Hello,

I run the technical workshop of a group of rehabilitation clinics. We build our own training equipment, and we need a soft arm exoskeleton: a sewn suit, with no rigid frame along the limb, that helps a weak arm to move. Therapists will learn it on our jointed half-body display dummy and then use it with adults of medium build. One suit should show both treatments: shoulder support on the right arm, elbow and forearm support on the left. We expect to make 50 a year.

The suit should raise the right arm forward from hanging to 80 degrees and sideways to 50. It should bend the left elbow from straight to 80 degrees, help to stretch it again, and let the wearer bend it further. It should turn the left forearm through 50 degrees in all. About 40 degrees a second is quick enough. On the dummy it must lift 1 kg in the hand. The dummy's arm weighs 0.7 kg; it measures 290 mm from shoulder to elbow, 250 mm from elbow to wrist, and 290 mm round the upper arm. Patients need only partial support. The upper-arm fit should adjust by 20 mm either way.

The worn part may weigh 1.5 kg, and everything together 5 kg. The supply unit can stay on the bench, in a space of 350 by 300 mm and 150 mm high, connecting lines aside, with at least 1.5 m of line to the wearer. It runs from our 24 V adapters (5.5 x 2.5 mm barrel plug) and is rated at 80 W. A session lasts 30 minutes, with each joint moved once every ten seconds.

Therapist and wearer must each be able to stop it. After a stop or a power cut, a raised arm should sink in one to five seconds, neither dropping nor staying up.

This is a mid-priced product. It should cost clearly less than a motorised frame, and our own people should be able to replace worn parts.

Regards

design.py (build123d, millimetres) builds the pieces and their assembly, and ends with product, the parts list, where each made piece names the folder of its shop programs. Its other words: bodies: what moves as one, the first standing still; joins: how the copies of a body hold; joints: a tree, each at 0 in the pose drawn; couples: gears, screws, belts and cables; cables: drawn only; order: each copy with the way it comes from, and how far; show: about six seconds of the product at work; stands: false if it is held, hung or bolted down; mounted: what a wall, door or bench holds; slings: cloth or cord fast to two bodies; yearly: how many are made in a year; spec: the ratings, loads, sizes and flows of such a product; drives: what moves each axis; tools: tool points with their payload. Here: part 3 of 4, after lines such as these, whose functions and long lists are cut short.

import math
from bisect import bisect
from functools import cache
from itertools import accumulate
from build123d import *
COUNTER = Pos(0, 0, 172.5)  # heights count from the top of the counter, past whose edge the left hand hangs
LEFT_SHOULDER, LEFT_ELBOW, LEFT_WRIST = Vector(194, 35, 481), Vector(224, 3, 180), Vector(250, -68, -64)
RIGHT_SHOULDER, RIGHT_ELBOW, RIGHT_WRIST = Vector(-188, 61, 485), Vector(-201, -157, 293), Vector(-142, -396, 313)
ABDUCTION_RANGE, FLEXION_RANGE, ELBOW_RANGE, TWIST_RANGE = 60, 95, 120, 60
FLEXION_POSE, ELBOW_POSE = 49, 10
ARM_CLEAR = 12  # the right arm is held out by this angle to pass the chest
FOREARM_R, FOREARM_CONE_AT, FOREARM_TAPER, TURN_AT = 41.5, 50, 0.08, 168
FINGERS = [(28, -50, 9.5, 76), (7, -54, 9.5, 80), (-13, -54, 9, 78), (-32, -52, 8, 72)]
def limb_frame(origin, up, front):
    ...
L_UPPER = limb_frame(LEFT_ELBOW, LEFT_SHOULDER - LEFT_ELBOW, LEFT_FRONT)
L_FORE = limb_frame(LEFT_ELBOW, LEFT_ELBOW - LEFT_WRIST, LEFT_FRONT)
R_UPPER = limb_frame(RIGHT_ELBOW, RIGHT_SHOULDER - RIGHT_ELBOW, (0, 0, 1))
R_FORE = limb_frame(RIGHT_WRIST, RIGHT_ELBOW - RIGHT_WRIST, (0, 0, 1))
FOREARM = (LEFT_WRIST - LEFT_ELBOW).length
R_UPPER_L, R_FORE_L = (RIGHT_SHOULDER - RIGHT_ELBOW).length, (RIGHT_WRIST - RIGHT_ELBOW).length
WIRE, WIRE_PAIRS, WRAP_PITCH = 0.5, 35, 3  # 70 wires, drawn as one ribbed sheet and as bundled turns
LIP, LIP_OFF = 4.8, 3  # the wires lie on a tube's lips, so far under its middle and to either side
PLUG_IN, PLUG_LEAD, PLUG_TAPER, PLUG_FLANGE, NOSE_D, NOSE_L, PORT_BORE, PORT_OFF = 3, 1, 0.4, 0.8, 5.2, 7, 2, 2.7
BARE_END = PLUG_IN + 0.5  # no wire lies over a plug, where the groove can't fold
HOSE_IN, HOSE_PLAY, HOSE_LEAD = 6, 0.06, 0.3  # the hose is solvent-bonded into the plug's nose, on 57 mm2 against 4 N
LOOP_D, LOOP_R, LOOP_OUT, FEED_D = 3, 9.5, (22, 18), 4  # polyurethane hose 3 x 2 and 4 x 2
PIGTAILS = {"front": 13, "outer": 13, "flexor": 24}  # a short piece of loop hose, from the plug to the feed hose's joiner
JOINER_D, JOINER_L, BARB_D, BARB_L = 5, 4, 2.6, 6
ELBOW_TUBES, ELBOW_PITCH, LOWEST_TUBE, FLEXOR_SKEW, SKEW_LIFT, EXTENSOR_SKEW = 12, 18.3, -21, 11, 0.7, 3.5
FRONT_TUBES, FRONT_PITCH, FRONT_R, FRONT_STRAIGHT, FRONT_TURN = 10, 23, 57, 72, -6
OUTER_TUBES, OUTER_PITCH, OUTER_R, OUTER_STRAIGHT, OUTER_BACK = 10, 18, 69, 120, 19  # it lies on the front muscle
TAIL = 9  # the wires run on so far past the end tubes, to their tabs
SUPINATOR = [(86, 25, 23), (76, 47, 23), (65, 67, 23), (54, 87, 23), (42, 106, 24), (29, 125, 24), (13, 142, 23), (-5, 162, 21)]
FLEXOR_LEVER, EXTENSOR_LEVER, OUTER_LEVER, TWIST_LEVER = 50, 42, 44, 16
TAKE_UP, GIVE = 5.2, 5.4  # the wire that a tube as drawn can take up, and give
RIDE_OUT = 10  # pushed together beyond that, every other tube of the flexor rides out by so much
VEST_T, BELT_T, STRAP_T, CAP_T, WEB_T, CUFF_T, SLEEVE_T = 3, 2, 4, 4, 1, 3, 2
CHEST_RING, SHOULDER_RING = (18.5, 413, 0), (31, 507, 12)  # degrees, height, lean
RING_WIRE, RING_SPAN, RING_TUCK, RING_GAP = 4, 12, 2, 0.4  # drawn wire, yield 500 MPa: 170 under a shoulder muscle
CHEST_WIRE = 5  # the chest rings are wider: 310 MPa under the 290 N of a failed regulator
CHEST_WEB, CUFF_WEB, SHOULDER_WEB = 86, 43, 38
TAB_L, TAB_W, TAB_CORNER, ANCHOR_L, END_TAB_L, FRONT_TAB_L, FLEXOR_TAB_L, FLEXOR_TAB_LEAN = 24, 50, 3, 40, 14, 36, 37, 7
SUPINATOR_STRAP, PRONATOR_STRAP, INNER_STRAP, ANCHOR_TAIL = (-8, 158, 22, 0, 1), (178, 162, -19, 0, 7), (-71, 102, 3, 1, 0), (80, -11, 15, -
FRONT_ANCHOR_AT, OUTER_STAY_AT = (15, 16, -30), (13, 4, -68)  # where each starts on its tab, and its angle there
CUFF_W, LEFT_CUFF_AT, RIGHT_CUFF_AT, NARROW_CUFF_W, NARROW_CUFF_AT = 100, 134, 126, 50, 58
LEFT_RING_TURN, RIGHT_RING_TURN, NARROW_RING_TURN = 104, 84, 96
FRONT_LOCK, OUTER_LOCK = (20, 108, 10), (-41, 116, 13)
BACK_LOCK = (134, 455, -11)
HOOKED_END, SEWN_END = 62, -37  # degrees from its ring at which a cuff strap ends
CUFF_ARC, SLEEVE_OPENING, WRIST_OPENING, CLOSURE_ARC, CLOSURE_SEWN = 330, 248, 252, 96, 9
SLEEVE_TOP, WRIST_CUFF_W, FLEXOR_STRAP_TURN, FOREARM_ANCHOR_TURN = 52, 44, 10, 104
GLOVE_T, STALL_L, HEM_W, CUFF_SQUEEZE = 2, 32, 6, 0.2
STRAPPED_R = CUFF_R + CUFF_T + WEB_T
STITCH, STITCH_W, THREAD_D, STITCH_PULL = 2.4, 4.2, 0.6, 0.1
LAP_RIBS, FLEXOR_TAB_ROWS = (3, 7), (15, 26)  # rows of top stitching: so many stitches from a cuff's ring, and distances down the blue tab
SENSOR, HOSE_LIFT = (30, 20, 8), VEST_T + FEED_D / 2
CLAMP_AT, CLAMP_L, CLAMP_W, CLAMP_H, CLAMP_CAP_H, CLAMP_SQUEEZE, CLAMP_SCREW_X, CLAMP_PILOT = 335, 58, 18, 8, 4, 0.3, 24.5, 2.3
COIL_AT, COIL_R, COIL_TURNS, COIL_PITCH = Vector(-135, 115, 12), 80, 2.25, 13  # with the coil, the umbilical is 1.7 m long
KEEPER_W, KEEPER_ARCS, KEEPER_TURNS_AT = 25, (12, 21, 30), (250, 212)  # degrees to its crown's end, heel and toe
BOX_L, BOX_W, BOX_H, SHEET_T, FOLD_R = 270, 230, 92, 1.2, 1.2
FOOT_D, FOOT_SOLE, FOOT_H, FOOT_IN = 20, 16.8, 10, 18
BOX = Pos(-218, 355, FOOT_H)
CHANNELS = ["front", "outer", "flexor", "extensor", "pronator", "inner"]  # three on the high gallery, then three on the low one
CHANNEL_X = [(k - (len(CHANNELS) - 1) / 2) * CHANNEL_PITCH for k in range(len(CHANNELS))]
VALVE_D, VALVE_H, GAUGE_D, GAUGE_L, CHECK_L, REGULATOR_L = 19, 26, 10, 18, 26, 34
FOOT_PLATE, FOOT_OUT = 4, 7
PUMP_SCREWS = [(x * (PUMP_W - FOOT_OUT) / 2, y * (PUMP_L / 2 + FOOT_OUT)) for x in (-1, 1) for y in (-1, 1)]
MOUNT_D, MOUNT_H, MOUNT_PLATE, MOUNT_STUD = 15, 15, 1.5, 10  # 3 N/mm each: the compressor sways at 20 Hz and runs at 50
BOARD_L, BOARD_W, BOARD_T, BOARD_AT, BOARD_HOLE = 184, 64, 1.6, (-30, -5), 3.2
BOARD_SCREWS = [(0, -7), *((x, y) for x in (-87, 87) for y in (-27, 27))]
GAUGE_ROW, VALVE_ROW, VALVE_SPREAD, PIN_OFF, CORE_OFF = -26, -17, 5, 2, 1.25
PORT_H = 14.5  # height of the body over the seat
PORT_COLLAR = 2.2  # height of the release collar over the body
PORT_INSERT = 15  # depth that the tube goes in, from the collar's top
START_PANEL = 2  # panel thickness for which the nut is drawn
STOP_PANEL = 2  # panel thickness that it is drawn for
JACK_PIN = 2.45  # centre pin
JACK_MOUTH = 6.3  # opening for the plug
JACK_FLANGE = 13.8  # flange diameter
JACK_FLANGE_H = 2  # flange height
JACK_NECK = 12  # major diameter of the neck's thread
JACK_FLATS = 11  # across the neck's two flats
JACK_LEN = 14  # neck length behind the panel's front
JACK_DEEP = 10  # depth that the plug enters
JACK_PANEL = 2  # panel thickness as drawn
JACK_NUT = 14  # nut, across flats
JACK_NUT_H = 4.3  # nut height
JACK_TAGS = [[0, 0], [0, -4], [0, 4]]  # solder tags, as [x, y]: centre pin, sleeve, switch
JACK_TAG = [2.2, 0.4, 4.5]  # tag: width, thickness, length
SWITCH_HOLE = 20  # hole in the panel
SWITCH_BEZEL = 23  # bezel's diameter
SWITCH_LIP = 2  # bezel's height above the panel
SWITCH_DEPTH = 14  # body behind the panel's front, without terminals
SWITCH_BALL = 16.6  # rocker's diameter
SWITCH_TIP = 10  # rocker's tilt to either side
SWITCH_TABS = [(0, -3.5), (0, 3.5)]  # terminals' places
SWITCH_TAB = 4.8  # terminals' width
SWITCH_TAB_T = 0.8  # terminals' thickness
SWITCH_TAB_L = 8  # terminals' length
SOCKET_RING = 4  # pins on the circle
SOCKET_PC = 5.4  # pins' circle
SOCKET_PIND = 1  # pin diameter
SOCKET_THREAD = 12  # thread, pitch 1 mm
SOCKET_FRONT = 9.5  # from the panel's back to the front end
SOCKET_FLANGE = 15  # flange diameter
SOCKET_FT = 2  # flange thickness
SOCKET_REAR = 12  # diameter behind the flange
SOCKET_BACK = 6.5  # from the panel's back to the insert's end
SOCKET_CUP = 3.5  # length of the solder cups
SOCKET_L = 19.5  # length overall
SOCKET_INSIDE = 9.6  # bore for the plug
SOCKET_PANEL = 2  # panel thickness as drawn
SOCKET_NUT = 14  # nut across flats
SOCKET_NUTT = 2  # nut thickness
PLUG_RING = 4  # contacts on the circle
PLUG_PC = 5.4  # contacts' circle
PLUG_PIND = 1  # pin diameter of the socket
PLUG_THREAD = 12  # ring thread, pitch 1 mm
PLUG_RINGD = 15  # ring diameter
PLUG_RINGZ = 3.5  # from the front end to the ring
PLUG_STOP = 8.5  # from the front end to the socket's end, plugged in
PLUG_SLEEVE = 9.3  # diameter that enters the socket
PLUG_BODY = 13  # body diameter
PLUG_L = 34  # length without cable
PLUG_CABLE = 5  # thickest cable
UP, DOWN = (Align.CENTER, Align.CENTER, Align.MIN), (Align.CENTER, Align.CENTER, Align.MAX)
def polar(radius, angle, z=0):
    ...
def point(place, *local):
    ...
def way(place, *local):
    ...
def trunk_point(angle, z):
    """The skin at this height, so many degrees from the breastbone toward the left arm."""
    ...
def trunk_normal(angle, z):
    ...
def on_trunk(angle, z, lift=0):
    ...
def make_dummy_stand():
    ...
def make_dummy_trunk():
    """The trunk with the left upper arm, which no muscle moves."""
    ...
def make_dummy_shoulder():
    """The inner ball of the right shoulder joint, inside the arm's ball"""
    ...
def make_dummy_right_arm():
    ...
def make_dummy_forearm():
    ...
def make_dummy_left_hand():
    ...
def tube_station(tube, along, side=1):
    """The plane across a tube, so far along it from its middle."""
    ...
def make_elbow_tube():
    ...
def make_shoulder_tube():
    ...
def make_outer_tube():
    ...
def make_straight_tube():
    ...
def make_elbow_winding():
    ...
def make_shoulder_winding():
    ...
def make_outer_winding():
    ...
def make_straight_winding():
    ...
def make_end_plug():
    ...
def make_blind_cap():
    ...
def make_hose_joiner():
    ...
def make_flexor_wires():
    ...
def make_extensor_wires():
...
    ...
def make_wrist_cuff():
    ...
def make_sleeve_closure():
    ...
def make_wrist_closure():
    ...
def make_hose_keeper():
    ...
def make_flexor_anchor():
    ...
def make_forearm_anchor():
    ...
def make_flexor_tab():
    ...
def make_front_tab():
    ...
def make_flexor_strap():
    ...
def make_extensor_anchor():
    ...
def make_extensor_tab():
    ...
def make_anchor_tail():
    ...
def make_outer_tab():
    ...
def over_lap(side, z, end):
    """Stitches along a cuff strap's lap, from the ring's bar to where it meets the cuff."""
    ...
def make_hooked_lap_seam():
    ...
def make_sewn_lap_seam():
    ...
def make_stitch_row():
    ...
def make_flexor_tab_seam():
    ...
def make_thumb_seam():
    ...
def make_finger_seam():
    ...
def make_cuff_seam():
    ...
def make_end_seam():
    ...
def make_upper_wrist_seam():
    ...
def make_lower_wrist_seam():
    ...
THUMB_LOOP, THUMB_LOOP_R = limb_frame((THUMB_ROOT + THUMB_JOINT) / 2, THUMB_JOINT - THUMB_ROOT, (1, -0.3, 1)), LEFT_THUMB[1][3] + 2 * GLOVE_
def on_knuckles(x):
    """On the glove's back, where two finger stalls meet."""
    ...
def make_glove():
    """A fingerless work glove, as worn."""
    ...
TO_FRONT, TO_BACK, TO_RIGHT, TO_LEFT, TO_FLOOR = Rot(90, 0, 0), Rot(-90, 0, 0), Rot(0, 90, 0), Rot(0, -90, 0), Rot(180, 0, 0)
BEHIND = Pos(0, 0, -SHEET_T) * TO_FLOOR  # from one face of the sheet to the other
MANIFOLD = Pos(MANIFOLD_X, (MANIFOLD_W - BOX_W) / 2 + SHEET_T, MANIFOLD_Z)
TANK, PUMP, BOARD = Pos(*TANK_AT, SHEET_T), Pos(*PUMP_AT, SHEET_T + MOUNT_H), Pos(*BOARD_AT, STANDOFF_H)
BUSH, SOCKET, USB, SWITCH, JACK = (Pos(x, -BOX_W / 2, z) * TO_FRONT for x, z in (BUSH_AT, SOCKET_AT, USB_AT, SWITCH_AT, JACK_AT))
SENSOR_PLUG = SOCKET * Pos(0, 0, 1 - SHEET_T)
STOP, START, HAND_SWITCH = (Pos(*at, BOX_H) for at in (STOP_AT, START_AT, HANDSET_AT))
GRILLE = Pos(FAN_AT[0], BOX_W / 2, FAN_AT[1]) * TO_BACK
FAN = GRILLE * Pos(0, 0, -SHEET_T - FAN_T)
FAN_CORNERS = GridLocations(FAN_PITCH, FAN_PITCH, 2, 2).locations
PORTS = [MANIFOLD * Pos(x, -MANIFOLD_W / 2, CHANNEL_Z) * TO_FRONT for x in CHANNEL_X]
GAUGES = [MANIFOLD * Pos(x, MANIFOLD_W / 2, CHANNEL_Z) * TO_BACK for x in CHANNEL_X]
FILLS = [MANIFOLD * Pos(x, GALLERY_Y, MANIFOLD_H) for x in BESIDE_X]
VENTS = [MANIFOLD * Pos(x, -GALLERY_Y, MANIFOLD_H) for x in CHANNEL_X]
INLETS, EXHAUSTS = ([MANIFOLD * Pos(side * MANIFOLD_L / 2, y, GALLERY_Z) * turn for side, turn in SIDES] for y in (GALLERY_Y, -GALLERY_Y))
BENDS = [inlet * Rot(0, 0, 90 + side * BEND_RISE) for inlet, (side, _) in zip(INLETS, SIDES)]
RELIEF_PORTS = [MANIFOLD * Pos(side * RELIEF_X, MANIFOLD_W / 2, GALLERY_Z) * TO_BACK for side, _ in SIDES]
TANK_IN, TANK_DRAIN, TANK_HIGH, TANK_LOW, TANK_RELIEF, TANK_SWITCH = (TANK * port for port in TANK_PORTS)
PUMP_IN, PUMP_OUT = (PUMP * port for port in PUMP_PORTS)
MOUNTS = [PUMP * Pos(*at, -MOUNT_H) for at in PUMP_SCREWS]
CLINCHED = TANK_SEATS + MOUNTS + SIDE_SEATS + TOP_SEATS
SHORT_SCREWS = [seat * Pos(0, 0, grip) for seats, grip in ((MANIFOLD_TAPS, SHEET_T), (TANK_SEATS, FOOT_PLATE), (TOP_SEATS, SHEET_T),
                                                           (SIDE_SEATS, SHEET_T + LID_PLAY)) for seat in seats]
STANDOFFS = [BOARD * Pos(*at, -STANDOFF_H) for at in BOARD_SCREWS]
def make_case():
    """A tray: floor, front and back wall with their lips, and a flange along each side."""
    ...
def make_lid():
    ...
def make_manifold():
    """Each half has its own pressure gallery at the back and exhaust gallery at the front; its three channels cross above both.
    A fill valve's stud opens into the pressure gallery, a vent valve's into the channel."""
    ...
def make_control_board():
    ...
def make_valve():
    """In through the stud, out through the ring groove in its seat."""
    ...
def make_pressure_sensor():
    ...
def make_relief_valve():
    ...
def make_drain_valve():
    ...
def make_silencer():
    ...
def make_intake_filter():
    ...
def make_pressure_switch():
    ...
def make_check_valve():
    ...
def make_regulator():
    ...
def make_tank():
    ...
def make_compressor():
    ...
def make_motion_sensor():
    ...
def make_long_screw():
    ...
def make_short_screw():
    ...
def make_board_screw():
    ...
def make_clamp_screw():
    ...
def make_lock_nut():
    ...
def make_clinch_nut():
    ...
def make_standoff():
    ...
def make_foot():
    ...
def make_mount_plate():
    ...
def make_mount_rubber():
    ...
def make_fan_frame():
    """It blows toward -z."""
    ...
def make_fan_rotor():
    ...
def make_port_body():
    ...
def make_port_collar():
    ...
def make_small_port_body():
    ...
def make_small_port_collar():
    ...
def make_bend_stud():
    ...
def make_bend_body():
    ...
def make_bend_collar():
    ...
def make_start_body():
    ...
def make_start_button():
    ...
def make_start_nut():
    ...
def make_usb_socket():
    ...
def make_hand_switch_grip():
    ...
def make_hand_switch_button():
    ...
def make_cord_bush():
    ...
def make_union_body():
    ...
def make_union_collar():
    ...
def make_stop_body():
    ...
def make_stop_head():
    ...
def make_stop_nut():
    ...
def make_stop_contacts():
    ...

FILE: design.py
def make_jack_body():
    with BuildPart() as body:
        Cylinder(JACK_NECK / 2, JACK_LEN, align=DOWN)
        Box(JACK_NECK, JACK_FLATS, 2 * JACK_LEN, mode=Mode.INTERSECT)  # two flats keep it from turning
        Cylinder(JACK_FLANGE / 2, JACK_FLANGE_H, align=UP)
        chamfer(body.edges().group_by(Axis.Z)[-1], 0.5)
        with Locations((0, 0, JACK_FLANGE_H)):
            Cylinder(JACK_MOUTH / 2, JACK_DEEP, align=DOWN, mode=Mode.SUBTRACT)
    return body.part


def make_jack_metal():
    wide, thick, long = JACK_TAG
    with BuildPart() as metal:
        with Locations((0, 0, JACK_FLANGE_H - JACK_DEEP)):
            Cylinder(JACK_PIN / 2, JACK_DEEP - 1, align=UP)
        fillet(metal.edges().group_by(Axis.Z)[-1], 0.3 * JACK_PIN)
        for x, y in JACK_TAGS:
            with Locations((x, y, -JACK_LEN - long / 2)):
                Box(wide, thick, long)
            with Locations(Location((x, y, -JACK_LEN - 0.65 * long), (90, 0, 0))):
                Cylinder(0.28 * wide, 2, mode=Mode.SUBTRACT)  # wire eye
    return metal.part


def make_jack_nut():
    with BuildPart() as nut:
        with BuildSketch(Plane.XY.offset(-JACK_PANEL)):
            RegularPolygon(JACK_NUT / 2, 6, major_radius=False, rotation=30)
            Circle(JACK_NECK / 2 + 0.02, mode=Mode.SUBTRACT)
        extrude(amount=-JACK_NUT_H)
    return nut.part


def make_switch_body():
    r, down = SWITCH_HOLE / 2 - 0.15, (Align.CENTER, Align.CENTER, Align.MAX)
    with BuildPart() as body:
        Cylinder(SWITCH_BEZEL / 2, SWITCH_LIP, align=UP)
        fillet(body.edges().group_by(Axis.Z)[-1], SWITCH_LIP / 2)
        Cylinder(r, SWITCH_DEPTH, align=down)
        with BuildSketch(Plane.XZ):
            for s in (-1, 1):
                with BuildLine():
                    Polyline((s * (r - 1), -SHEET_T), (s * (r + 0.15), -SHEET_T), (s * (r + 0.7), -SHEET_T - 0.4),
                             (s * (r - 0.2), -SWITCH_DEPTH + 1), (s * (r - 1), -SWITCH_DEPTH + 1), close=True)
                make_face()
        extrude(amount=2.5, both=True)  # sprung wings: their slope grips the hole's back edge
        Sphere(SWITCH_BALL / 2 + 0.2, mode=Mode.SUBTRACT)  # the seat that the rocker tips in
        with Locations(*[(x, y, 0.5 - SWITCH_DEPTH) for x, y in SWITCH_TABS]):
            Box(SWITCH_TAB, SWITCH_TAB_T, SWITCH_TAB_L + 0.5, align=down)
        with Locations(*[Location((x, y, 3 - SWITCH_DEPTH - SWITCH_TAB_L), (90, 0, 0)) for x, y in SWITCH_TABS]):
            Cylinder(SWITCH_TAB / 6, 2, mode=Mode.SUBTRACT)
    return body.part


def make_switch_rocker():
    r, up = SWITCH_BALL / 2, SWITCH_LIP - 0.2
    with BuildPart() as rocker:
        with Locations(Location((0, 0, 0), (SWITCH_TIP, 0, 0))):
            Sphere(r)  # a ball cut to a rocker, so that it tips in its seat without a gap
            with Locations((0, 0, -r / 2)):
                Box(2 * r, 2 * r, r, align=DOWN, mode=Mode.SUBTRACT)
            for side, align in ((1, Align.MIN), (-1, Align.MAX)):
                with Locations(Location((0, 0, up), (side * SWITCH_TIP, 0, 0))):
                    Box(3 * r, 3 * r, 2 * r, align=(Align.CENTER, align, Align.MIN), mode=Mode.SUBTRACT)
            with Locations(Location((0, 0, up), (SWITCH_TIP, 0, 0))):
                with Locations((0, r / 2, 0)):
                    Box(r / 12, r / 3, 0.4, mode=Mode.SUBTRACT)  # I
            with Locations(Location((0, 0, up), (-SWITCH_TIP, 0, 0))):
                with Locations((0, -r / 2, 0)):
                    Torus(r / 6, r / 24, mode=Mode.SUBTRACT)  # O
    return rocker.part


def make_socket_shell():
    with BuildPart() as shell:
        with BuildSketch(Plane.XY.offset(-SOCKET_BACK)):
            Circle(SOCKET_REAR / 2)
        extrude(amount=SOCKET_BACK)
        with BuildSketch(Plane.XY.offset(-SOCKET_FT)):
            Circle(SOCKET_FLANGE / 2)
        extrude(amount=SOCKET_FT)
        with BuildSketch():
            Circle(SOCKET_THREAD / 2)
        extrude(amount=SOCKET_FRONT)
        chamfer(shell.faces().sort_by(Axis.Z)[-1].edges(), 0.4)
        Cylinder(SOCKET_INSIDE / 2, 3 * SOCKET_L, mode=Mode.SUBTRACT)
        with Locations((0, SOCKET_INSIDE / 2, 0)):  # the slot for the plug's key
            Box(2.2, 1.2, SOCKET_FRONT + 1, align=UP, mode=Mode.SUBTRACT)
    return shell.part


def make_socket_insert():
    with BuildPart() as insert:
        with Locations((0, 0, -SOCKET_BACK)):
            Cylinder(SOCKET_INSIDE / 2, SOCKET_BACK + 1, align=UP)
        with PolarLocations(SOCKET_PC / 2, SOCKET_RING, start_angle=90 + 180 / SOCKET_RING):
            Cylinder(SOCKET_PIND / 2, 3 * SOCKET_L, mode=Mode.SUBTRACT)
    return insert.part


def make_socket_pins():
    with BuildPart() as pins:
        with BuildSketch(Plane.XY.offset(-SOCKET_BACK - SOCKET_CUP)) as ends:
            with PolarLocations(SOCKET_PC / 2, SOCKET_RING, start_angle=90 + 180 / SOCKET_RING):
                Circle(SOCKET_PIND / 2)
        extrude(amount=SOCKET_L - 2)
        chamfer(pins.faces().group_by(Axis.Z)[-1].edges(), 0.2 * SOCKET_PIND)
        with BuildSketch(Plane.XY.offset(-SOCKET_BACK - SOCKET_CUP)):  # hollow ends for the solder
            with PolarLocations(SOCKET_PC / 2, SOCKET_RING, start_angle=90 + 180 / SOCKET_RING):
                Circle(0.32 * SOCKET_PIND)
        extrude(amount=SOCKET_CUP - 0.5, mode=Mode.SUBTRACT)
    return pins.part


def make_socket_nut():
    with BuildPart() as nut:
        with BuildSketch(Plane.XY.offset(SOCKET_PANEL)):
            RegularPolygon(SOCKET_NUT / 2, 6, major_radius=False)
            Circle(SOCKET_THREAD / 2 + 0.04, mode=Mode.SUBTRACT)
        extrude(amount=SOCKET_NUTT)
    return nut.part


def make_plug_body():
    back = PLUG_STOP + 3.7
    with BuildPart() as body:
        Cylinder(PLUG_SLEEVE / 2, back, align=UP)
        with Locations((0, 0, PLUG_STOP + 0.2)):  # keeps the ring on
            Cylinder(PLUG_SLEEVE / 2 + 0.7, 1.3, align=UP)
        with Locations((0, PLUG_SLEEVE / 2 - 0.2, 0)):  # the key
            Box(1.8, 0.9, PLUG_STOP, align=UP)
        with BuildSketch(Plane.XZ):
            Polygon((0, back), (PLUG_BODY / 2, back), (PLUG_BODY / 2, PLUG_L - 11),
                    (PLUG_CABLE / 2 + 2, PLUG_L - 8), (PLUG_CABLE / 2 + 2, PLUG_L), (0, PLUG_L), align=None)
        revolve(axis=Axis.Z)
        with Locations((0, 0, PLUG_L - 3.5)):  # the cable clamp: two ears, drawn together by two screws
            Box(PLUG_BODY, 5, 5)
            Box(PLUG_BODY + 1, 1.2, 8, mode=Mode.SUBTRACT)
        with Locations(*[Location((s * (PLUG_BODY / 2 - 1.6), -2.5, PLUG_L - 3.5), (90, 0, 0)) for s in (-1, 1)]):
            Cylinder(1.5, 1.2, align=UP)
        with Locations(*[(s * (PLUG_BODY / 2 - 1.6), -3.7, PLUG_L - 3.5) for s in (-1, 1)]):
            Box(3, 1.2, 0.6, mode=Mode.SUBTRACT)
        Cylinder(PLUG_CABLE / 2, 3 * PLUG_L, mode=Mode.SUBTRACT)
        Cylinder(PLUG_SLEEVE / 2 - 0.7, back, align=UP, mode=Mode.SUBTRACT)
    return body.part


def make_plug_ring():
    with BuildPart() as ring:
        with BuildSketch(Plane.XY.offset(PLUG_RINGZ)):
            Circle(PLUG_RINGD / 2)
            with PolarLocations(PLUG_RINGD / 2, 30):  # the grip
                Rectangle(0.7, 0.8, mode=Mode.SUBTRACT)
        extrude(amount=PLUG_STOP + 3.6 - PLUG_RINGZ)
        Cylinder(PLUG_THREAD / 2 + 0.04, PLUG_STOP + 1.6, align=UP, mode=Mode.SUBTRACT)
        Cylinder(PLUG_SLEEVE / 2 + 0.1, 3 * PLUG_L, mode=Mode.SUBTRACT)
    return ring.part


def make_plug_insert():
    with BuildPart() as insert:
        with BuildSketch(Plane.XY.offset(0.4)):
            Circle(PLUG_SLEEVE / 2 - 0.73)
            with PolarLocations(PLUG_PC / 2, PLUG_RING, start_angle=90 + 180 / PLUG_RING):
                Circle(PLUG_PIND / 2 + 0.38, mode=Mode.SUBTRACT)
        extrude(amount=PLUG_STOP + 2)
    return insert.part


def make_plug_contacts():
    with BuildPart() as contacts:
        for size, mode, depth in ((PLUG_PIND / 2 + 0.35, Mode.ADD, PLUG_STOP + 2), (PLUG_PIND / 2 + 0.03, Mode.SUBTRACT, PLUG_STOP)):
            with BuildSketch(Plane.XY.offset(0.6)):
                with PolarLocations(PLUG_PC / 2, PLUG_RING, start_angle=90 + 180 / PLUG_RING):
                    Circle(size)
            extrude(amount=depth, mode=mode)
    return contacts.part


# ---- Where the copies sit
TUBES = [(muscle, k) for muscle, (_, _, places) in MUSCLES.items() for k in range(len(places))]

# The air enters each muscle at one port, zigzags through it and stops at a blind cap: (tube, side)
FEEDS = {"flexor": (-1, 1), "extensor": (0, 1), "front": (-1, 1), "outer": (0, -1), "supinator": (-1, 1), "pronator": (-1, 1), "inner": (0, 1)}
CAPS = {"flexor": (0, 1), "extensor": (-1, 1), "front": (0, 1), "outer": (-1, -1), "supinator": (0, 1), "pronator": (0, 1)}
CHEST_RINGS = [ring_frame(side, *CHEST_RING).location * Rot(0, 90 + 90 * side, 0) for side in (1, -1)]
SHOULDER_RINGS = [ring_frame(side, *SHOULDER_RING).location * Rot(0, 90 + 90 * side, 0) for side in (1, -1)]
SHOULDER_TONGUES = [ring * tongue_place(shoulder_tongue) for ring in SHOULDER_RINGS]
LOCKS = [cuff_lock(*FRONT_LOCK), cuff_lock(*OUTER_LOCK), ring_frame(1, *BACK_LOCK).location * Rot(0, 180, 0)]
JOINERS = {muscle: tube_end(muscle, *FEEDS[muscle]) * Pos(PORT_OFF, 0, NOSE_L + pigtail) for muscle, pigtail in PIGTAILS.items()}
CLAMP = limb_frame(on_trunk(180, CLAMP_AT, VEST_T - CUFF_SQUEEZE), trunk_normal(180, CLAMP_AT), (-1, 0, 0)).location
HAND = L_FORE * Pos(0, 0, -FOREARM)
BLUE_TAB = curved_tab("flexor", -1, FLEXOR_TAB, FLEXOR_TAB_LEAN)
FRONT_ANCHOR = (curved_tab("front", 0, FRONT_TAB) * Rot(0, 0, FRONT_ANCHOR_AT[0]) * Pos(FRONT_TAB[0] + 1.5 * WEB_T, 0, -FRONT_ANCHOR_AT[1])
                * Rot(0, 90, FRONT_ANCHOR_AT[2]))
OUTER_STAY = under_wires("outer", -1) * outer_tab.frame(outer_tab.length - OUTER_STAY_AT[0]) * Pos(0, OUTER_STAY_AT[1], -WEB_T) * Rot(0, 0, OUTER_STAY_AT[2])
CUFFS = [L_UPPER * Pos(0, 0, LEFT_CUFF_AT) * Rot(0, 0, LEFT_RING_TURN), R_UPPER * Pos(0, 0, RIGHT_CUFF_AT) * Rot(0, 0, RIGHT_RING_TURN),
         R_FORE * Pos(0, 0, R_FORE_L - NARROW_CUFF_AT) * Rot(0, 0, NARROW_RING_TURN)]
CUFF_STRAPS = [cuff * Pos(0, 0, side * (CUFF_W - CUFF_WEB - 1) / 2) for cuff in CUFFS[:2] for side in (1, -1)] + CUFFS[2:]
SLEEVE = L_FORE * Pos(0, 0, -SLEEVE_TOP) * Rot(0, 0, SLEEVE_OPENING - 180)
WRIST = L_FORE * Pos(0, 0, -TURN_AT - 1) * Rot(0, 0, WRIST_OPENING - 180)
SENSORS = [Plane(on_trunk(180, 470, VEST_T), x_dir=trunk_point(180, 471) - trunk_point(180, 469), z_dir=trunk_normal(180, 470)).location,
           R_UPPER * Rot(0, 0, KEEPER_TURNS_AT[1]) * Pos(STRAPPED_R - CUFF_SQUEEZE, 0, RIGHT_CUFF_AT - 27) * Rot(0, 90, 180),
           L_UPPER * Rot(0, 0, 272) * Pos(STRAPPED_R - CUFF_SQUEEZE, 0, LEFT_CUFF_AT - 27) * Rot(0, 90, 180),
           forearm_station(210, TURN_AT + 23, -90) * Pos(-LIP - WIRE - WEB_T - CUFF_SQUEEZE, 0) * Rot(0, 90, 180)]
END_SEAMS = [*(strap * Rot(0, 0, SEWN_END + 1) * Pos(LAP_R + WEB_T / 2 - STITCH_PULL, 0) for strap in CUFF_STRAPS),
             forearm_station(58, TURN_AT + 23, -90) * Pos(-LIP - WIRE - WEB_T - STITCH_PULL, 0)]
LAP_SEAMS = [strap * Pos(0, 0, side * (CUFF_WEB - STITCH_W) / 2) for strap in CUFF_STRAPS for side in (1, -1)]
LAP_ROWS = [Plane(spot, x_dir=above - spot, z_dir=(0, 0, 1)).location for spot, _, above in (over_lap(-1, 0, SEWN_END)[k] for k in LAP_RIBS)]
STITCH_ROWS = [*(strap * row for strap in CUFF_STRAPS for row in LAP_ROWS),
               *(ring * Pos(back - RING_SPAN / 2 - TAB_L, 2 * WEB_T) * Rot(0, 0, 90) for ring in SHOULDER_RINGS for back in (3, 8))]
KEEPERS = [arm * Rot(0, 0, turn) * Pos(0, 0, at + (CUFF_W - CUFF_WEB) / 2) for arm, turn, at in zip((L_UPPER, R_UPPER), KEEPER_TURNS_AT, (LEFT_CUFF_AT, RIGHT_CUFF_AT))]
CLOSURE = Rot(0, 0, (CUFF_ARC + CLOSURE_ARC) / 2 - CLOSURE_SEWN)
TURNED = Rot(0, 180, 0)


def tube_places(kind):
    return [MUSCLES[muscle][2][k] for muscle, k in TUBES if MUSCLES[muscle][0] == kind]


def copies(piece, places, base=Location()):
    return [Part(piece.wrapped.Moved((COUNTER * base * place).wrapped)) for place in places]


if __name__ == "__main__":
    assembly = Compound(children=[
        COUNTER * make_dummy_stand(),  # Dummy stand
        COUNTER * make_dummy_trunk(),  # Dummy trunk
        COUNTER * Pos(RIGHT_SHOULDER) * make_dummy_shoulder(),  # Dummy shoulder
        COUNTER * make_dummy_right_arm(),  # Dummy right arm
        COUNTER * L_FORE.location * make_dummy_forearm(),  # Dummy forearm
        COUNTER * L_FORE.location * make_dummy_left_hand(),  # Dummy left hand
        COUNTER * vest_front.place * make_vest_front(),  # Vest front
        COUNTER * vest_back.place * make_vest_back(),  # Vest back
        COUNTER * left_belt.place * make_left_belt(),  # Left belt
        COUNTER * right_belt.place * make_right_belt(),  # Right belt
        COUNTER * left_strap.place * make_left_strap(),  # Left strap
        COUNTER * right_strap.place * make_right_strap(),  # Right strap
        COUNTER * shoulder_cap.place * make_shoulder_cap(),  # Shoulder cap
        COUNTER * LOCKS[0] * threaded(front_strap, 2) * make_front_strap(),  # Front strap
        COUNTER * LOCKS[1] * threaded(outer_strap, 2) * make_outer_strap(),  # Outer strap
        COUNTER * LOCKS[2] * threaded(suspension_strap, 2) * make_suspension_strap(),  # Suspension strap
        *copies(make_ladder_lock(), LOCKS),  # Ladder lock
        *copies(make_lock_tab(), [lock * TURNED for lock in LOCKS]),  # Lock tab
        *copies(make_front_tab(), [curved_tab("front", k, FRONT_TAB) for k in (-1, 0)]),  # Front tab
        COUNTER * FRONT_ANCHOR * make_front_anchor(),  # Front anchor
        COUNTER * under_wires("outer", 0) * make_outer_anchor(),  # Outer anchor
        COUNTER * under_wires("outer", -1) * make_outer_tab(),  # Outer tab
        COUNTER * OUTER_STAY * make_outer_stay(),  # Outer stay
        COUNTER * BLUE_TAB * make_flexor_tab(),  # Flexor tab
        *copies(make_flexor_tab_seam(), [Pos(0, 0, -row) for row in FLEXOR_TAB_ROWS], BLUE_TAB),  # Flexor tab seam
        COUNTER * under_wires("extensor", -1) * Pos(END_TAB_L / 2, 0, -WEB_T / 2) * make_extensor_tab(),  # Extensor tab
        COUNTER * under_wires("extensor", -1) * Pos(0, -2, -WEB_T) * make_extensor_strap(),  # Extensor strap
        COUNTER * L_FORE.location * Rot(0, 0, FOREARM_ANCHOR_TURN) * make_forearm_anchor(),  # Forearm anchor
        COUNTER * down_forearm(*ANCHOR_TAIL) * make_anchor_tail(),  # Anchor tail
        COUNTER * down_forearm(*SUPINATOR_STRAP) * make_supinator_strap(),  # Supinator strap
        COUNTER * down_forearm(*PRONATOR_STRAP) * make_pronator_strap(),  # Pronator strap
        COUNTER * down_forearm(*INNER_STRAP) * make_inner_strap(),  # Inner strap
        COUNTER * elbow_link.place * make_elbow_link(),  # Elbow link
        COUNTER * supinator_wires.place * make_supinator_wires(),  # Supinator wires
        COUNTER * pronator_wires.place * make_pronator_wires(),  # Pronator wires
        COUNTER * inner_wires.place * make_inner_wires(),  # Inner wires
        COUNTER * vest_front.place * make_vest_front_seam(),  # Vest front seam
        COUNTER * vest_back.place * make_vest_back_seam(),  # Vest back seam
        COUNTER * left_belt.place * make_left_belt_seam(),  # Left belt seam
        COUNTER * right_belt.place * make_right_belt_seam(),  # Right belt seam
        COUNTER * left_strap.place * make_left_strap_seam(),  # Left strap seam
        COUNTER * right_strap.place * make_right_strap_seam(),  # Right strap seam
        COUNTER * shoulder_cap.place * make_shoulder_cap_seam(),  # Shoulder cap seam
        COUNTER * elbow_link.place * make_elbow_link_seam(),  # Elbow link seam
        COUNTER * shoulder_cap.place * make_shoulder_cap_quilting(),  # Shoulder cap quilting
        *copies(make_chest_ring(), [ring * Pos(0, WEB_T + CHEST_WIRE / 2) for ring in CHEST_RINGS]),  # Chest ring
        *copies(make_chest_tab(), [ring * TURNED for ring in CHEST_RINGS]),  # Chest tab
        *copies(make_belt_tongue(), [ring * tongue_place(belt_tongue) for ring in CHEST_RINGS]),  # Belt tongue
        *copies(make_belt_flap(), [ring * FLAP for ring in CHEST_RINGS]),  # Belt flap
        *copies(make_belt_flap_seam(), [ring * FLAP for ring in CHEST_RINGS]),  # Belt flap seam
        *copies(make_belt_flap_quilting(), [ring * FLAP for ring in CHEST_RINGS]),  # Belt flap quilting
        *copies(make_shoulder_ring(), [ring * Pos(0, BAR_H) for ring in SHOULDER_RINGS]),  # Shoulder ring
        *copies(make_shoulder_tab(), [ring * TURNED for ring in SHOULDER_RINGS]),  # Shoulder tab
        COUNTER * SHOULDER_TONGUES[1] * make_right_tongue(),  # Right tongue
        COUNTER * SHOULDER_TONGUES[0] * make_shoulder_tongue(),  # Shoulder tongue
        *copies(make_shoulder_tongue_quilting(), SHOULDER_TONGUES),  # Shoulder tongue quilting
        *copies(make_tongue_seam(), [tongue * Pos(0, side * (SHOULDER_WEB - STITCH_W) / 2) for tongue in SHOULDER_TONGUES for side in (1, -1)]),  # Tongue seam
        *copies(make_upper_cuff(), [cuff * Pos(0, 0, CUFF_W / 2) * Rot(0, 0, 180) for cuff in CUFFS[:2]]),  # Upper cuff
        COUNTER * CUFFS[2] * Pos(0, 0, NARROW_CUFF_W / 2) * Rot(0, 0, 180) * make_narrow_cuff(),  # Narrow cuff
        *copies(make_cuff_strap(), CUFF_STRAPS),  # Cuff strap
        *copies(make_cuff_ring(), [strap * Pos(CUFF_BAR, 0) * Rot(0, 0, 90) for strap in CUFF_STRAPS]),  # Cuff ring
        *copies(make_cuff_seam(), [strap * Rot(turn, 0, 0) * Pos(0, 0, CUFF_WEB / 2) for strap in CUFF_STRAPS for turn in (0, 180)]),  # Cuff seam
        COUNTER * SLEEVE * make_forearm_sleeve(),  # Forearm sleeve
        COUNTER * SLEEVE * CLOSURE * make_sleeve_closure(),  # Sleeve closure
        COUNTER * WRIST * Pos(0, 0, -HEM_W) * CLOSURE * make_wrist_closure(),  # Wrist closure
        COUNTER * WRIST * make_wrist_cuff(),  # Wrist cuff
        COUNTER * WRIST * make_upper_wrist_seam(),  # Upper wrist seam
        COUNTER * WRIST * make_lower_wrist_seam(),  # Lower wrist seam
        *copies(make_end_seam(), END_SEAMS),  # End seam
        *copies(make_hooked_lap_seam(), LAP_SEAMS),  # Hooked lap seam
        *copies(make_sewn_lap_seam(), LAP_SEAMS),  # Sewn lap seam
        *copies(make_stitch_row(), STITCH_ROWS),  # Stitch row
        COUNTER * HAND * make_glove(),  # Glove
        *copies(make_thumb_seam(), [THUMB_LOOP.offset(z).location for z in (STITCH_W / 2, 2 * HEM_W - STITCH_W / 2)], HAND),  # Thumb seam
        *copies(make_finger_seam(), [on_knuckles((a[0] + b[0] - STITCH_W) / 2) for a, b in zip(FINGERS, FINGERS[1:])], HAND),  # Finger seam
        *copies(make_hose_keeper(), KEEPERS),  # Hose keeper
        COUNTER * CLAMP * make_clamp_base(),  # Clamp base
        COUNTER * CLAMP * Pos(0, 0, CLAMP_H) * make_clamp_cap(),  # Clamp cap
        *copies(make_clamp_screw(), [Pos(x, 0, CLAMP_H + CLAMP_CAP_H) for x in (-CLAMP_SCREW_X, CLAMP_SCREW_X)], CLAMP),  # Clamp screw
        *copies(make_hose_joiner(), JOINERS.values()),  # Hose joiner
        COUNTER * L_UPPER.location * Pos(0, 0, TOP_TUBE + TAIL) * make_flexor_anchor(),  # Flexor anchor
        COUNTER * EXTENSOR_TOP * Pos(-LIP - WIRE - WEB_T, 0, TAIL - ANCHOR_L / 2) * TO_RIGHT * make_extensor_anchor(),  # Extensor anchor
        COUNTER * L_FORE.location * Pos(0, 0, -SLEEVE_TOP) * Rot(0, 0, FLEXOR_STRAP_TURN) * make_flexor_strap(),  # Flexor strap
        *copies(make_elbow_tube(), tube_places("Elbow")),  # Elbow tube
        *copies(make_shoulder_tube(), tube_places("Shoulder")),  # Shoulder tube
        *copies(make_outer_tube(), tube_places("Outer")),  # Outer tube
        *copies(make_straight_tube(), tube_places("Straight")),  # Straight tube
        *copies(make_straight_tube(), tube_places("Forearm")),  # Forearm tube
        *copies(make_elbow_winding(), tube_places("Elbow")),  # Elbow winding
        *copies(make_shoulder_winding(), tube_places("Shoulder")),  # Shoulder winding
        *copies(make_outer_winding(), tube_places("Outer")),  # Outer winding
        *copies(make_straight_winding(), tube_places("Straight")),  # Straight winding
        *copies(make_straight_winding(), tube_places("Forearm")),  # Forearm winding
        *copies(make_end_plug(), [tube_end(*tube, side) for tube in TUBES for side in (-1, 1)]),  # End plug
        *copies(make_blind_cap(), [tube_end(muscle, *port) * Pos(PORT_OFF, 0, NOSE_L) for muscle, port in CAPS.items()]),  # Blind cap
        COUNTER * FLEXOR_TOP * make_flexor_wires(),  # Flexor wires
        COUNTER * EXTENSOR_TOP * make_extensor_wires(),  # Extensor wires
        COUNTER * FRONT_BALL * make_front_wires(),  # Front wires
        COUNTER * OUTER_BALL * make_outer_wires(),  # Outer wires
        *copies(make_motion_sensor(), SENSORS),  # Motion sensor
        COUNTER * BOX * make_case(),  # Case
        COUNTER * BOX * make_lid(),  # Lid
        *copies(make_foot(), GridLocations(BOX_L - 2 * FOOT_IN, BOX_W - 2 * FOOT_IN, 2, 2), BOX),  # Foot
        *copies(make_clinch_nut(), [seat * BEHIND for seat in CLINCHED], BOX),  # Clinch nut
        *copies(make_standoff(), STANDOFFS, BOX),  # Standoff
        *copies(make_mount_plate(), MOUNTS + [mount * Pos(0, 0, MOUNT_H) * TO_FLOOR for mount in MOUNTS], BOX),  # Mount plate
        *copies(make_mount_rubber(), MOUNTS, BOX),  # Mount rubber
        COUNTER * BOX * FAN * make_fan_frame(),  # Fan frame
        COUNTER * BOX * FAN * make_fan_rotor(),  # Fan rotor
        COUNTER * BOX * MANIFOLD * make_manifold(),  # Manifold
        COUNTER * BOX * TANK * make_tank(),  # Tank
        COUNTER * BOX * PUMP * make_compressor(),  # Compressor
        COUNTER * BOX * BOARD * make_control_board(),  # Control board
        *copies(make_long_screw(), [GRILLE * corner for corner in FAN_CORNERS], BOX),  # Long screw
        *copies(make_lock_nut(), [FAN * corner * TO_FLOOR for corner in FAN_CORNERS] + [PUMP * Pos(*at, FOOT_PLATE) for at in PUMP_SCREWS], BOX),  # Lock nut
        *copies(make_short_screw(), SHORT_SCREWS, BOX),  # Short screw
        *copies(make_board_screw(), [BOARD * Pos(*at, BOARD_T) for at in BOARD_SCREWS], BOX),  # Board screw
        *copies(make_valve(), FILLS, BOX),  # Fill valve
        *copies(make_valve(), VENTS, BOX),  # Vent valve
        *copies(make_pressure_sensor(), GAUGES, BOX),  # Pressure sensor
        *copies(make_port_body(), PORTS[:3], BOX),  # Port body
        *copies(make_port_collar(), PORTS[:3], BOX),  # Port collar
        *copies(make_small_port_body(), PORTS[3:], BOX),  # Small port body
        *copies(make_small_port_collar(), PORTS[3:], BOX),  # Small port collar
        COUNTER * BOX * PUMP_OUT * make_union_body(),  # Union body
        COUNTER * BOX * PUMP_OUT * make_union_collar(),  # Union collar
        *copies(make_bend_stud(), INLETS, BOX),  # Bend stud
        *copies(make_bend_body(), BENDS, BOX),  # Bend body
        *copies(make_bend_collar(), BENDS, BOX),  # Bend collar
        COUNTER * BOX * RELIEF_PORTS[0] * make_relief_valve(),  # Relief valve
        COUNTER * BOX * RELIEF_PORTS[1] * make_relief_valve(),  # Low relief valve
        COUNTER * BOX * TANK_RELIEF * make_relief_valve(),  # Tank relief valve
        COUNTER * BOX * TANK_DRAIN * make_drain_valve(),  # Drain valve
        *copies(make_silencer(), EXHAUSTS, BOX),  # Silencer
        COUNTER * BOX * PUMP_IN * make_intake_filter(),  # Intake filter
        COUNTER * BOX * TANK_IN * make_check_valve(),  # Check valve
        COUNTER * BOX * TANK_HIGH * make_regulator(),  # Regulator
        COUNTER * BOX * TANK_LOW * make_regulator(),  # Low regulator
        COUNTER * BOX * TANK_SWITCH * make_pressure_switch(),  # Pressure switch
        COUNTER * BOX * STOP * make_stop_body(),  # Stop body
        COUNTER * BOX * STOP * make_stop_head(),  # Stop head
        COUNTER * BOX * STOP * Pos(0, 0, STOP_PANEL - SHEET_T) * make_stop_nut(),  # Stop nut
        COUNTER * BOX * STOP * make_stop_contacts(),  # Stop contacts
        COUNTER * BOX * START * make_start_body(),  # Start body
        COUNTER * BOX * START * make_start_button(),  # Start button
        COUNTER * BOX * START * Pos(0, 0, START_PANEL - SHEET_T) * make_start_nut(),  # Start nut
        COUNTER * BOX * HAND_SWITCH * make_hand_switch_grip(),  # Hand switch grip
        COUNTER * BOX * HAND_SWITCH * make_hand_switch_button(),  # Hand switch button
        COUNTER * BOX * BUSH * make_cord_bush(),  # Cord bush
        COUNTER * BOX * USB * make_usb_socket(),  # USB socket
        COUNTER * BOX * USB * Pos(0, 0, START_PANEL - SHEET_T) * make_start_nut(),  # USB nut
        COUNTER * BOX * JACK * make_jack_body(),  # Jack body
        COUNTER * BOX * JACK * make_jack_metal(),  # Jack metal
        COUNTER * BOX * JACK * Pos(0, 0, JACK_PANEL - SHEET_T) * make_jack_nut(),  # Jack nut
        COUNTER * BOX * SWITCH * make_switch_body(),  # Switch body
        COUNTER * BOX * SWITCH * make_switch_rocker(),  # Switch rocker
        COUNTER * BOX * SOCKET * Pos(0, 0, -SHEET_T) * make_socket_shell(),  # Socket shell
        COUNTER * BOX * SOCKET * Pos(0, 0, -SHEET_T) * make_socket_insert(),  # Socket insert
        COUNTER * BOX * SOCKET * Pos(0, 0, -SHEET_T) * make_socket_pins(),  # Socket pins
        COUNTER * BOX * SOCKET * Pos(0, 0, -SOCKET_PANEL) * make_socket_nut(),  # Socket nut
        COUNTER * BOX * SENSOR_PLUG * make_plug_body(),  # Plug body
        COUNTER * BOX * SENSOR_PLUG * make_plug_ring(),  # Plug ring
        COUNTER * BOX * SENSOR_PLUG * make_plug_insert(),  # Plug insert
        COUNTER * BOX * SENSOR_PLUG * make_plug_contacts(),  # Plug contacts
    ])


# ---- Names of copies and bodies
def named(piece, *numbers):
    return [f"{piece}-{n}" for n in numbers]


def first(*pieces):
    return [f"{piece}-1" for piece in pieces]


def tube_copies(muscle, k):
    """A tube, its winding and its two plugs."""
    kind, _, places = MUSCLES[muscle]
    tube = (muscle, k % len(places))
    number, plug = [t for t in TUBES if MUSCLES[t[0]][0] == kind].index(tube) + 1, 2 * TUBES.index(tube)
    return [f"{kind} tube-{number}", f"{kind} winding-{number}", *named("End plug", plug + 1, plug + 2)]


# The bodies that carry a muscle's first and last tube; the other tubes hang in the wires, each a body of its own
ENDS = {"flexor": ("trunk", None), "extensor": ("trunk", None), "front": (None, "right arm"), "outer": ("trunk", None),
        "supinator": ("forearm", "hand"), "pronator": ("forearm", "hand"), "inner": ("forearm", None)}


def tube_body(muscle, k):
    count = len(MUSCLES[muscle][2])
    return {0: ENDS[muscle][0], count - 1: ENDS[muscle][1]}.get(k % count) or f"{muscle} {k % count + 1}"


def wires(muscle):
    return f"{muscle.capitalize()} wires-1"


def blind_cap(muscle):
    return f"Blind cap-{list(CAPS).index(muscle) + 1}"


def each(piece, count):
    return named(piece, *range(1, count + 1))


def sewn(piece, cloths, each_has=1):
    """The copies of a piece in turn, each with the cloth that it is sewn to."""
    return [[f"{piece}-{n + 1}", cloths[n // each_has], "sew"] for n in range(each_has * len(cloths))]


SEWN = ["Vest front", "Vest back", "Left belt", "Right belt", "Left strap", "Right strap", "Shoulder cap", "Elbow link"]
seams = [*(join for panel in SEWN for join in sewn(f"{panel} seam", first(panel))), *sewn("Shoulder cap quilting", first("Shoulder cap")),
         *sewn("Belt flap seam", each("Belt flap", 2)), *sewn("Belt flap quilting", each("Belt flap", 2)),
         *sewn("Tongue seam", first("Shoulder tongue", "Right tongue"), 2), *sewn("Shoulder tongue quilting", first("Shoulder tongue", "Right tongue")),
         *(join for piece in ("Cuff seam", "Hooked lap seam", "Sewn lap seam") for join in sewn(piece, each("Cuff strap", 5), 2)),
         *sewn("Stitch row", each("Cuff strap", 5) + each("Shoulder tab", 2), 2), *sewn("End seam", each("Cuff strap", 5) + first("Wrist cuff")),
         *sewn("Upper wrist seam", first("Wrist cuff")), *sewn("Lower wrist seam", first("Wrist cuff")),
         *sewn("Flexor tab seam", first("Flexor tab"), 2), *sewn("Thumb seam", first("Glove"), 2), *sewn("Finger seam", first("Glove"), 3)]
bodies = {
    "trunk": [],
    "shoulder": first("Dummy shoulder"),
    tube_body("outer", -1): first("Outer tab", "Outer stay"),
    tube_body("front", 0): ["Front tab-2"],
    "right arm": [*first("Dummy right arm", "Narrow cuff", "Front tab", "Front strap", "Outer strap", "Elbow link"), "Upper cuff-2", "Motion sensor-2", "Hose keeper-2",
                  *named("Cuff strap", 3, 4, 5), *named("Cuff ring", 3, 4, 5), *each("Ladder lock", 2), *each("Lock tab", 2)],
    "forearm": first("Dummy forearm", "Forearm sleeve", "Sleeve closure", "Forearm anchor", "Anchor tail", "Flexor strap", "Extensor strap"),
    tube_body("flexor", -1): first("Flexor tab"),
    tube_body("extensor", -1): first("Extensor tab"),
    "hand": [*first("Dummy left hand", "Wrist cuff", "Wrist closure", "Glove", "Supinator strap", "Pronator strap", "Inner strap"), "Motion sensor-4"],
}
for members in bodies.values():
    members += [seam for seam, cloth, _ in seams if cloth in members]
# Hook tape of 20 N/cm2 holds on the loop-faced cloth: belt tongues with their flaps 600 N, the left shoulder tongue 250 N, the right one 340 N, cuff straps 250 N.
# The wires are stitched to their tabs beside the end tubes' turns
joins = [
    *seams,
    *([*first(a, b), "sew"] for a, b in [
        ("Left belt", "Vest back"), ("Right belt", "Vest back"), ("Left strap", "Vest back"), ("Right strap", "Vest back"), ("Shoulder cap", "Left strap"),
        ("Suspension strap", "Cuff strap"), ("Flexor anchor", "Cuff strap"), ("Extensor anchor", "Cuff strap"),
        ("Front anchor", "Right belt"), ("Front strap", "Front tab"), ("Outer anchor", "Right strap"), ("Outer stay", "Outer tab"), ("Outer stay", "Vest back"),
        ("Outer stay", "Front anchor"),
        ("Outer tab", "Outer strap"), ("Flexor tab", "Flexor strap"), ("Flexor strap", "Forearm sleeve"), ("Extensor strap", "Extensor tab"),
        ("Extensor strap", "Forearm sleeve"), ("Forearm anchor", "Forearm sleeve"), ("Anchor tail", "Forearm anchor"),
        ("Supinator strap", "Glove"), ("Pronator strap", "Glove"), ("Inner strap", "Glove"), ("Supinator strap", "Wrist cuff"),
        ("Sleeve closure", "Forearm sleeve"), ("Wrist closure", "Wrist cuff"), ("Clamp base", "Vest back"), ("Pronator strap", "Wrist cuff")]),
    *sewn("Chest tab", first("Vest front"), 2), *sewn("Belt tongue", first("Left belt", "Right belt")), *sewn("Belt flap", each("Belt tongue", 2)),
    *sewn("Shoulder tab", first("Vest front"), 2), *sewn("Shoulder tongue", first("Left strap")), *sewn("Right tongue", first("Right strap")),
    *sewn("Lock tab", ["Cuff strap-4", "Cuff strap-4", "Vest back-1"]), *sewn("Hose keeper", named("Cuff strap", 1, 3)), *sewn("Front anchor", ["Front tab-2"]),
    *(["Elbow link-1", strap, "sew"] for strap in named("Cuff strap", 4, 5)),
    *([strap, f"Ladder lock-{n}", "tie"] for n, strap in enumerate(first("Front strap", "Outer strap", "Suspension strap"), 1)),
    *([f"Cuff strap-{n}", cuff, "sew"] for n, cuff in enumerate([*named("Upper cuff", 1, 1, 2, 2), "Narrow cuff-1"], 1)),
    *([f"Cuff strap-{n}", f"Cuff ring-{n}", "tie"] for n in range(1, 6)),
    *([cuff, f"Dummy {limb_}-1", "clamp"] for cuff, limb_ in [("Upper cuff-1", "trunk"), ("Upper cuff-2", "right arm"), ("Narrow cuff-1", "right arm"),
                                                               ("Forearm sleeve-1", "forearm"), ("Wrist cuff-1", "left hand")]),
    *([f"Motion sensor-{n}", cloth, "glue"] for n, cloth in enumerate(["Vest back-1", "Cuff strap-4", "Cuff strap-2", "Wrist cuff-1"], 1)),
    *([f"{piece}-{n + 1}", "Case-1", "press"] for piece, places in (("Clinch nut", CLINCHED), ("Standoff", STANDOFFS)) for n in range(len(places))),
    *([f"Foot-{n}", "Case-1", "glue"] for n in range(1, 5)),
    ["Switch body-1", "Case-1", "snap"],
    ["Cord bush-1", "Case-1", "snap"],
    *([f"Bend body-{n}", f"Bend stud-{n}", "crimp"] for n in (1, 2)),
    ["Hand switch grip-1", "Lid-1", "rests"],  # a wearer holds it in the right hand
    ["Socket insert-1", "Socket shell-1", "press"],
]
for muscle, k in TUBES:
    tube, turns, *plugs = tube_copies(muscle, k)
    bodies.setdefault(tube_body(muscle, k), []).extend([tube, turns, *plugs])
    joins += [[turns, tube, "tie"], *([plug, tube, "weld"] for plug in plugs)]
for muscle in MUSCLES:
    anchor = {"front": "Front tab-2", "supinator": "Forearm anchor-1", "pronator": "Forearm anchor-1",
              "inner": "Sleeve closure-1"}.get(muscle, f"{muscle.capitalize()} anchor-1")
    strap = muscle.capitalize() + (" strap" if MUSCLES[muscle][0] == "Forearm" else " tab")
    bodies[tube_body(muscle, -1 if muscle in ("flexor", "front") else 0)].append(wires(muscle))
    for end, webbing in ((0, anchor), (-1, f"{strap}-1")):
        turns = tube_copies(muscle, end)[1]
        joins += [[wires(muscle), turns, "tie"], [turns, webbing, "sew"]]
for muscle, (k, side) in CAPS.items():
    bodies[tube_body(muscle, k)].append(blind_cap(muscle))
    joins.append([blind_cap(muscle), tube_copies(muscle, k)[2 + (side > 0)], "glue"])
for n, muscle in enumerate(JOINERS, 1):
    bodies[tube_body(muscle, FEEDS[muscle][0])].append(f"Hose joiner-{n}")

# ---- Axes: the wearer's joints, across which the suit's straps bend. Ranges count from the pose as drawn.
# On display the straps are easy, and each tube is in the middle of its stroke. On a wearer they are drawn tight with the air let out,
# which takes up the cloth's give and adds what the tubes give to their stroke. From this pose, in mm:
#   front: needs 42 to lift the arm to 95 degrees, and has 52; must give 45 to let it hang, and gives 54.
#   outer: needs 47 to lift the arm by 60 degrees, or 51 if the arm is not held forward, and has 52.
#   flexor: needs 87 to a right angle, beyond which the wearer bends the arm. It has 62, and 92 with the suspension strap drawn 30 through its lock.
#   extensor: takes up 62, which is its strap's pleat of 55 and the 7 that straighten the arm; must give 81, and with the pleat gives 120.
MOVERS = ("outer", "front", "flexor", "supinator")
joints = [
    {"name": "abduction", "type": "hinge", "on": "trunk", "moves": "shoulder", "at": RIGHT_SHOULDER, "axis": (0, 1, 0), "range": [0, ABDUCTION_RANGE],
     "flexes": "Outer tab-1"},
    {"name": "flexion", "type": "hinge", "on": "shoulder", "moves": "right arm", "at": RIGHT_SHOULDER, "axis": -R_UPPER.y_dir,
     "range": [-FLEXION_POSE, FLEXION_RANGE - FLEXION_POSE], "flexes": "Front strap-1",
     "after": {"abduction": ARM_CLEAR}},
    {"name": "elbow", "type": "hinge", "on": "trunk", "moves": "forearm", "at": LEFT_ELBOW, "axis": -L_UPPER.y_dir,
     "range": [-ELBOW_POSE, ELBOW_RANGE - ELBOW_POSE], "flexes": "Flexor strap-1"},
    {"name": "supination", "type": "hinge", "on": "forearm", "moves": "hand", "at": point(L_FORE, 0, 0, -TURN_AT), "axis": L_FORE.z_dir,
     "range": [-TWIST_RANGE / 2, TWIST_RANGE / 2], "flexes": "Supinator strap-1"},
]
abduction, flexion, elbow, supination = joints


def tube_motion(muscle, k):
    """A tube rides in its wires by its share of the muscle's stroke: the axis that it follows, the ratio, and its own way."""
    places = MUSCLES[muscle][2]
    slide = {"type": "slide", "at": places[k].position, "axis": way(places[k], 0, 0, 1)}
    if muscle == "front":
        share = (k + 0.5) / (FRONT_TUBES - 0.5)
        return (flexion, share, {}) if FRONT_ROUND > k * FRONT_PITCH else (flexion, math.radians(FRONT_R - LIP) * (share - 1), {**slide, "on": "right arm"})
    if muscle == "outer":
        lever = OUTER_LEVER * k / OUTER_TUBES
        if k < OUTER_TUBES - 3:
            return abduction, math.radians(lever), slide
        return abduction, lever / OUTER_R, {"axis": way(OUTER_BALL, 0, 1, 0)}
    if ENDS[muscle][0] == "forearm":
        return supination, k / (len(SUPINATOR) - 1), {}
    bent = elbow["range"][1]
    if muscle == "extensor":
        return elbow, -min(GIVE * k, math.radians(bent) * EXTENSOR_LEVER * k / ELBOW_TUBES) / bent, slide
    rise = TAKE_UP + (math.radians(bent) * FLEXOR_LEVER - TAKE_UP) * (k - 1) / (ELBOW_TUBES - 2)
    travel = L_UPPER.z_dir * rise + L_UPPER.x_dir * RIDE_OUT * (1 - k % 2)
    return elbow, travel.length / bent, {**slide, "axis": travel.normalized()}


couples = []
for muscle, k in TUBES:
    name, (axis, ratio, own) = tube_body(muscle, k), tube_motion(muscle, k)
    if name not in ENDS[muscle]:
        joints.append({"name": name, "moves": name, **{key: axis[key] for key in ("type", "on", "at", "axis")}, **own,
                       "range": sorted(end * ratio for end in axis["range"]), "slack": True})
        couples.append({"follows": name, "drive": axis["name"], "ratio": ratio, "cable": True})


# ---- Hoses and leads
def via(body, place, at, heading):
    return [body, point(place, *at), way(place, *heading)]


def port(muscle, k, side, sense, out=0):
    """A hose at a plug's mouth; sense 1 leaves the tube, -1 comes to it."""
    return via(tube_body(muscle, k), tube_end(muscle, k, side), (PORT_OFF, 0, NOSE_L + out), (0, 0, sense))


def bonded(muscle, k, side, sense):
    return [port(muscle, k, side, sense, out) for out in (-HOSE_IN, 0)][::sense]


def air_loop(muscle, k):
    """Its bow is at least as wide as the tubes' pitch, and keeps its radius as they close up."""
    side = (1 if muscle == "outer" else -1) * (-1) ** k
    (body, a, out_a), (_, b, out_b) = port(muscle, k, side, 1), port(muscle, k + 1, side, 1)
    out = (out_a + out_b).normalized()
    stagger = (b - a).dot(out)
    across = b - a - out * stagger
    radius, over = max(across.length / 2, LOOP_R), across.normalized()
    centre = a + across / 2 + out * (LOOP_OUT[muscle not in ("flexor", "extensor")] - radius + max(stagger, 0))
    return [*bonded(muscle, k, side, 1), [body, centre - over * radius, out], [body, centre + out * radius, over], [body, centre + over * radius, -out],
            *bonded(muscle, k + 1, side, -1)]


def edge_wire(muscle, side):
    """The outermost wire, from tube to tube and on to the tab that the muscle pulls."""
    kind, tube, places = MUSCLES[muscle]
    edge = point(tube_station(tube, side * (tube[0] / 2 - BARE_END + WIRE / 2)), -LIP - WIRE / 2, 0, 0)
    stops = [via(tube_body(muscle, k), place, edge, (0, 0, -1)) for k, place in enumerate(places)]
    if not ENDS[muscle][0]:
        stops.insert(0, via("shoulder", places[0] * Pos(0, 0, TAIL), edge, (0, 0, -1)))
    return [*stops, via(PULLS[muscle], places[-1] * Pos(0, 0, -TAIL / 2 if kind == "Forearm" else -TAIL), edge, (0, 0, -1))]


PULLS = {"flexor": "forearm", "extensor": "forearm", "front": "right arm", "outer": "shoulder", "supinator": "hand", "pronator": "hand", "inner": "hand"}


def route(*stops):
    """Gives each stop that has no direction the one midway between the way from the stop before it and the way to the stop after it."""
    spots = [Vector(stop[1]) for stop in stops]
    return [list(stop) if len(stop) > 2 else [*stop, ((spots[k + 1] - spots[k]).normalized() + (spots[k] - spots[k - 1]).normalized()).normalized()]
            for k, stop in enumerate(stops)]


def in_box(place, height, sense):
    return via("trunk", BOX * place, (0, 0, height), (0, 0, sense))


def box_stop(*at):
    return "trunk", point(BOX, *at)


def pad(*at):
    return in_box(BOARD * Pos(*at), BOARD_T, -1)


def valve_leads(core):
    """One core of each coil's pair, so far beside the middle of its socket."""
    leads = []
    for side, seats, (y, z) in ((1, FILLS, (-48, 70)), (-1, VENTS, (-60, 80))):
        for x, seat in zip(CHANNEL_X, seats):
            lane = x + side * math.copysign(VALVE_SPREAD, x)
            crown = box_stop((seat.position.X + BOARD_AT[0] + lane) / 2 + core, y, z)
            leads.append(route(in_box(Pos(core, 0) * seat, VALVE_H + 4, 1), crown, pad(lane + core, VALVE_ROW)))
    return leads


def umbilical(start, lane):
    """From the box, in one bundle round the coil on the counter, and up the back through the clamp."""
    packed = polar(FEED_D + 0.2, 240 - 60 * lane) if lane < 6 else Vector()
    coil = [["trunk", COIL_AT + polar(COIL_R + packed.X, 180 + turn, COIL_PITCH * turn / 360 + packed.Y), polar(1, 270 + turn)]
            for turn in range(0, round(360 * COIL_TURNS) + 1, 90)]
    return [start, ["trunk", start[1] + start[2] * 16, start[2]], *coil, ("trunk", Vector(-52 + packed.X, 112, 46 + packed.Y)),
            ("trunk", Vector(-22 - lane_x(lane), 152, 150)), *(via("trunk", CLAMP, (lane_x(lane), end * CLAMP_W / 2, CLAMP_H), (0, 1, 0)) for end in (-1, 1))]


def on_back(angle, z, lift=5):
    return "trunk", on_trunk(angle, z, HOSE_LIFT + lift)


def by_limb(body, frame, radius, angle, z):
    return body, point(frame, *polar(radius, angle, z))


def kept(body, keeper, lane=0):
    return [via(body, keeper, polar(STRAPPED_R + FEED_D / 2, 5 * lane, end * KEEPER_W / 2), (0, 0, -1)) for end in (1, -1)]


def behind_shoulder(lane):
    """In a free bow behind the left shoulder, long enough for the arm to reach overhead, and down through its cuff's keeper."""
    return [on_back(158, 480 - 4.5 * lane, 14), ("trunk", Vector(105, 152, 520 - 4.5 * lane)), ("trunk", Vector(164 - 4.5 * lane, 130, 470)),
            by_limb("trunk", L_UPPER, 58, 238 + 5 * lane, 215), *kept("trunk", KEEPERS[0], lane)]


def feed_end(muscle):
    if muscle in JOINERS:
        return [port(muscle, *FEEDS[muscle], -1, PIGTAILS[muscle] + JOINER_L / 2 + out) for out in (BARB_L, 0)]
    return bonded(muscle, *FEEDS[muscle], -1)


HOSE_WAYS = {
    "front": [on_back(196, 400), ("trunk", Vector(-95, 165, 420)), ("trunk", Vector(-140, 160, 340)), ("trunk", Vector(-162, 90, 320)),
              *(by_limb("right arm", R_UPPER, *stop) for stop in ((66, 160, 228), (50, 128, 240), (52, 90, 227)))],
    "outer": [on_back(188, 420), on_back(196, 490, 12), ("trunk", Vector(-100, 205, 560))],
    "flexor": [on_back(174, 410, 14), *behind_shoulder(-1), by_limb("trunk", L_UPPER, 57, 244, 70), by_limb("trunk", L_UPPER, 62, 252, 0),
               *(by_limb(tube_body("flexor", k), L_UPPER, *stop) for k, *stop in ((3, 64, 216, -48), (5, 62, 168, -50), (7, 66, 128, -38), (9, 76, 96, -26)))],
    "extensor": [on_back(171, 408, 9), *behind_shoulder(-2), by_limb("trunk", L_UPPER, 68, 240, 128), by_limb("trunk", L_UPPER, 86, 235, 155)],
    "pronator": [on_back(168, 406, 14), *behind_shoulder(0), by_limb("trunk", L_UPPER, 54, 254, 70), by_limb("trunk", L_UPPER, 54, 262, 5),
                 by_limb("forearm", L_FORE, 60, 256, -80), by_limb("forearm", L_FORE, 58, 236, -122)],
    "inner": [on_back(165, 404, 14), *behind_shoulder(1), by_limb("trunk", L_UPPER, 62, 266, 105), by_limb("trunk", L_UPPER, 54, 290, 10)],
}
LINK_WAY = [(51, -52, -152), (55, -66, -156), (58, -70, -138), (59, -54, -118), (57, -38, -110), (52, -29, -116)]  # from the inner head on to the supinator
feed_hoses = [route(*umbilical(in_box(PORTS[n], PORT_H + PORT_COLLAR - PORT_INSERT, 1), n + 1), *HOSE_WAYS[muscle], *feed_end(muscle))
              for n, muscle in enumerate(CHANNELS)]
pigtails = [[port(muscle, *FEEDS[muscle], 1, out) for out in (-HOSE_IN, PIGTAILS[muscle] - JOINER_L / 2)] for muscle in JOINERS]
sensor_in, sensor_out = ([via(body, place, (end * SENSOR[0] / 2, 0, SENSOR[2] / 2), (sense, 0, 0)) for body, place, end, sense in
                          zip(("trunk", "right arm", "trunk", "hand"), SENSORS, ends, (1, -1, -1, -1))]
                         for ends in ((-1, 1, 1, 1), (1, -1, -1, -1)))
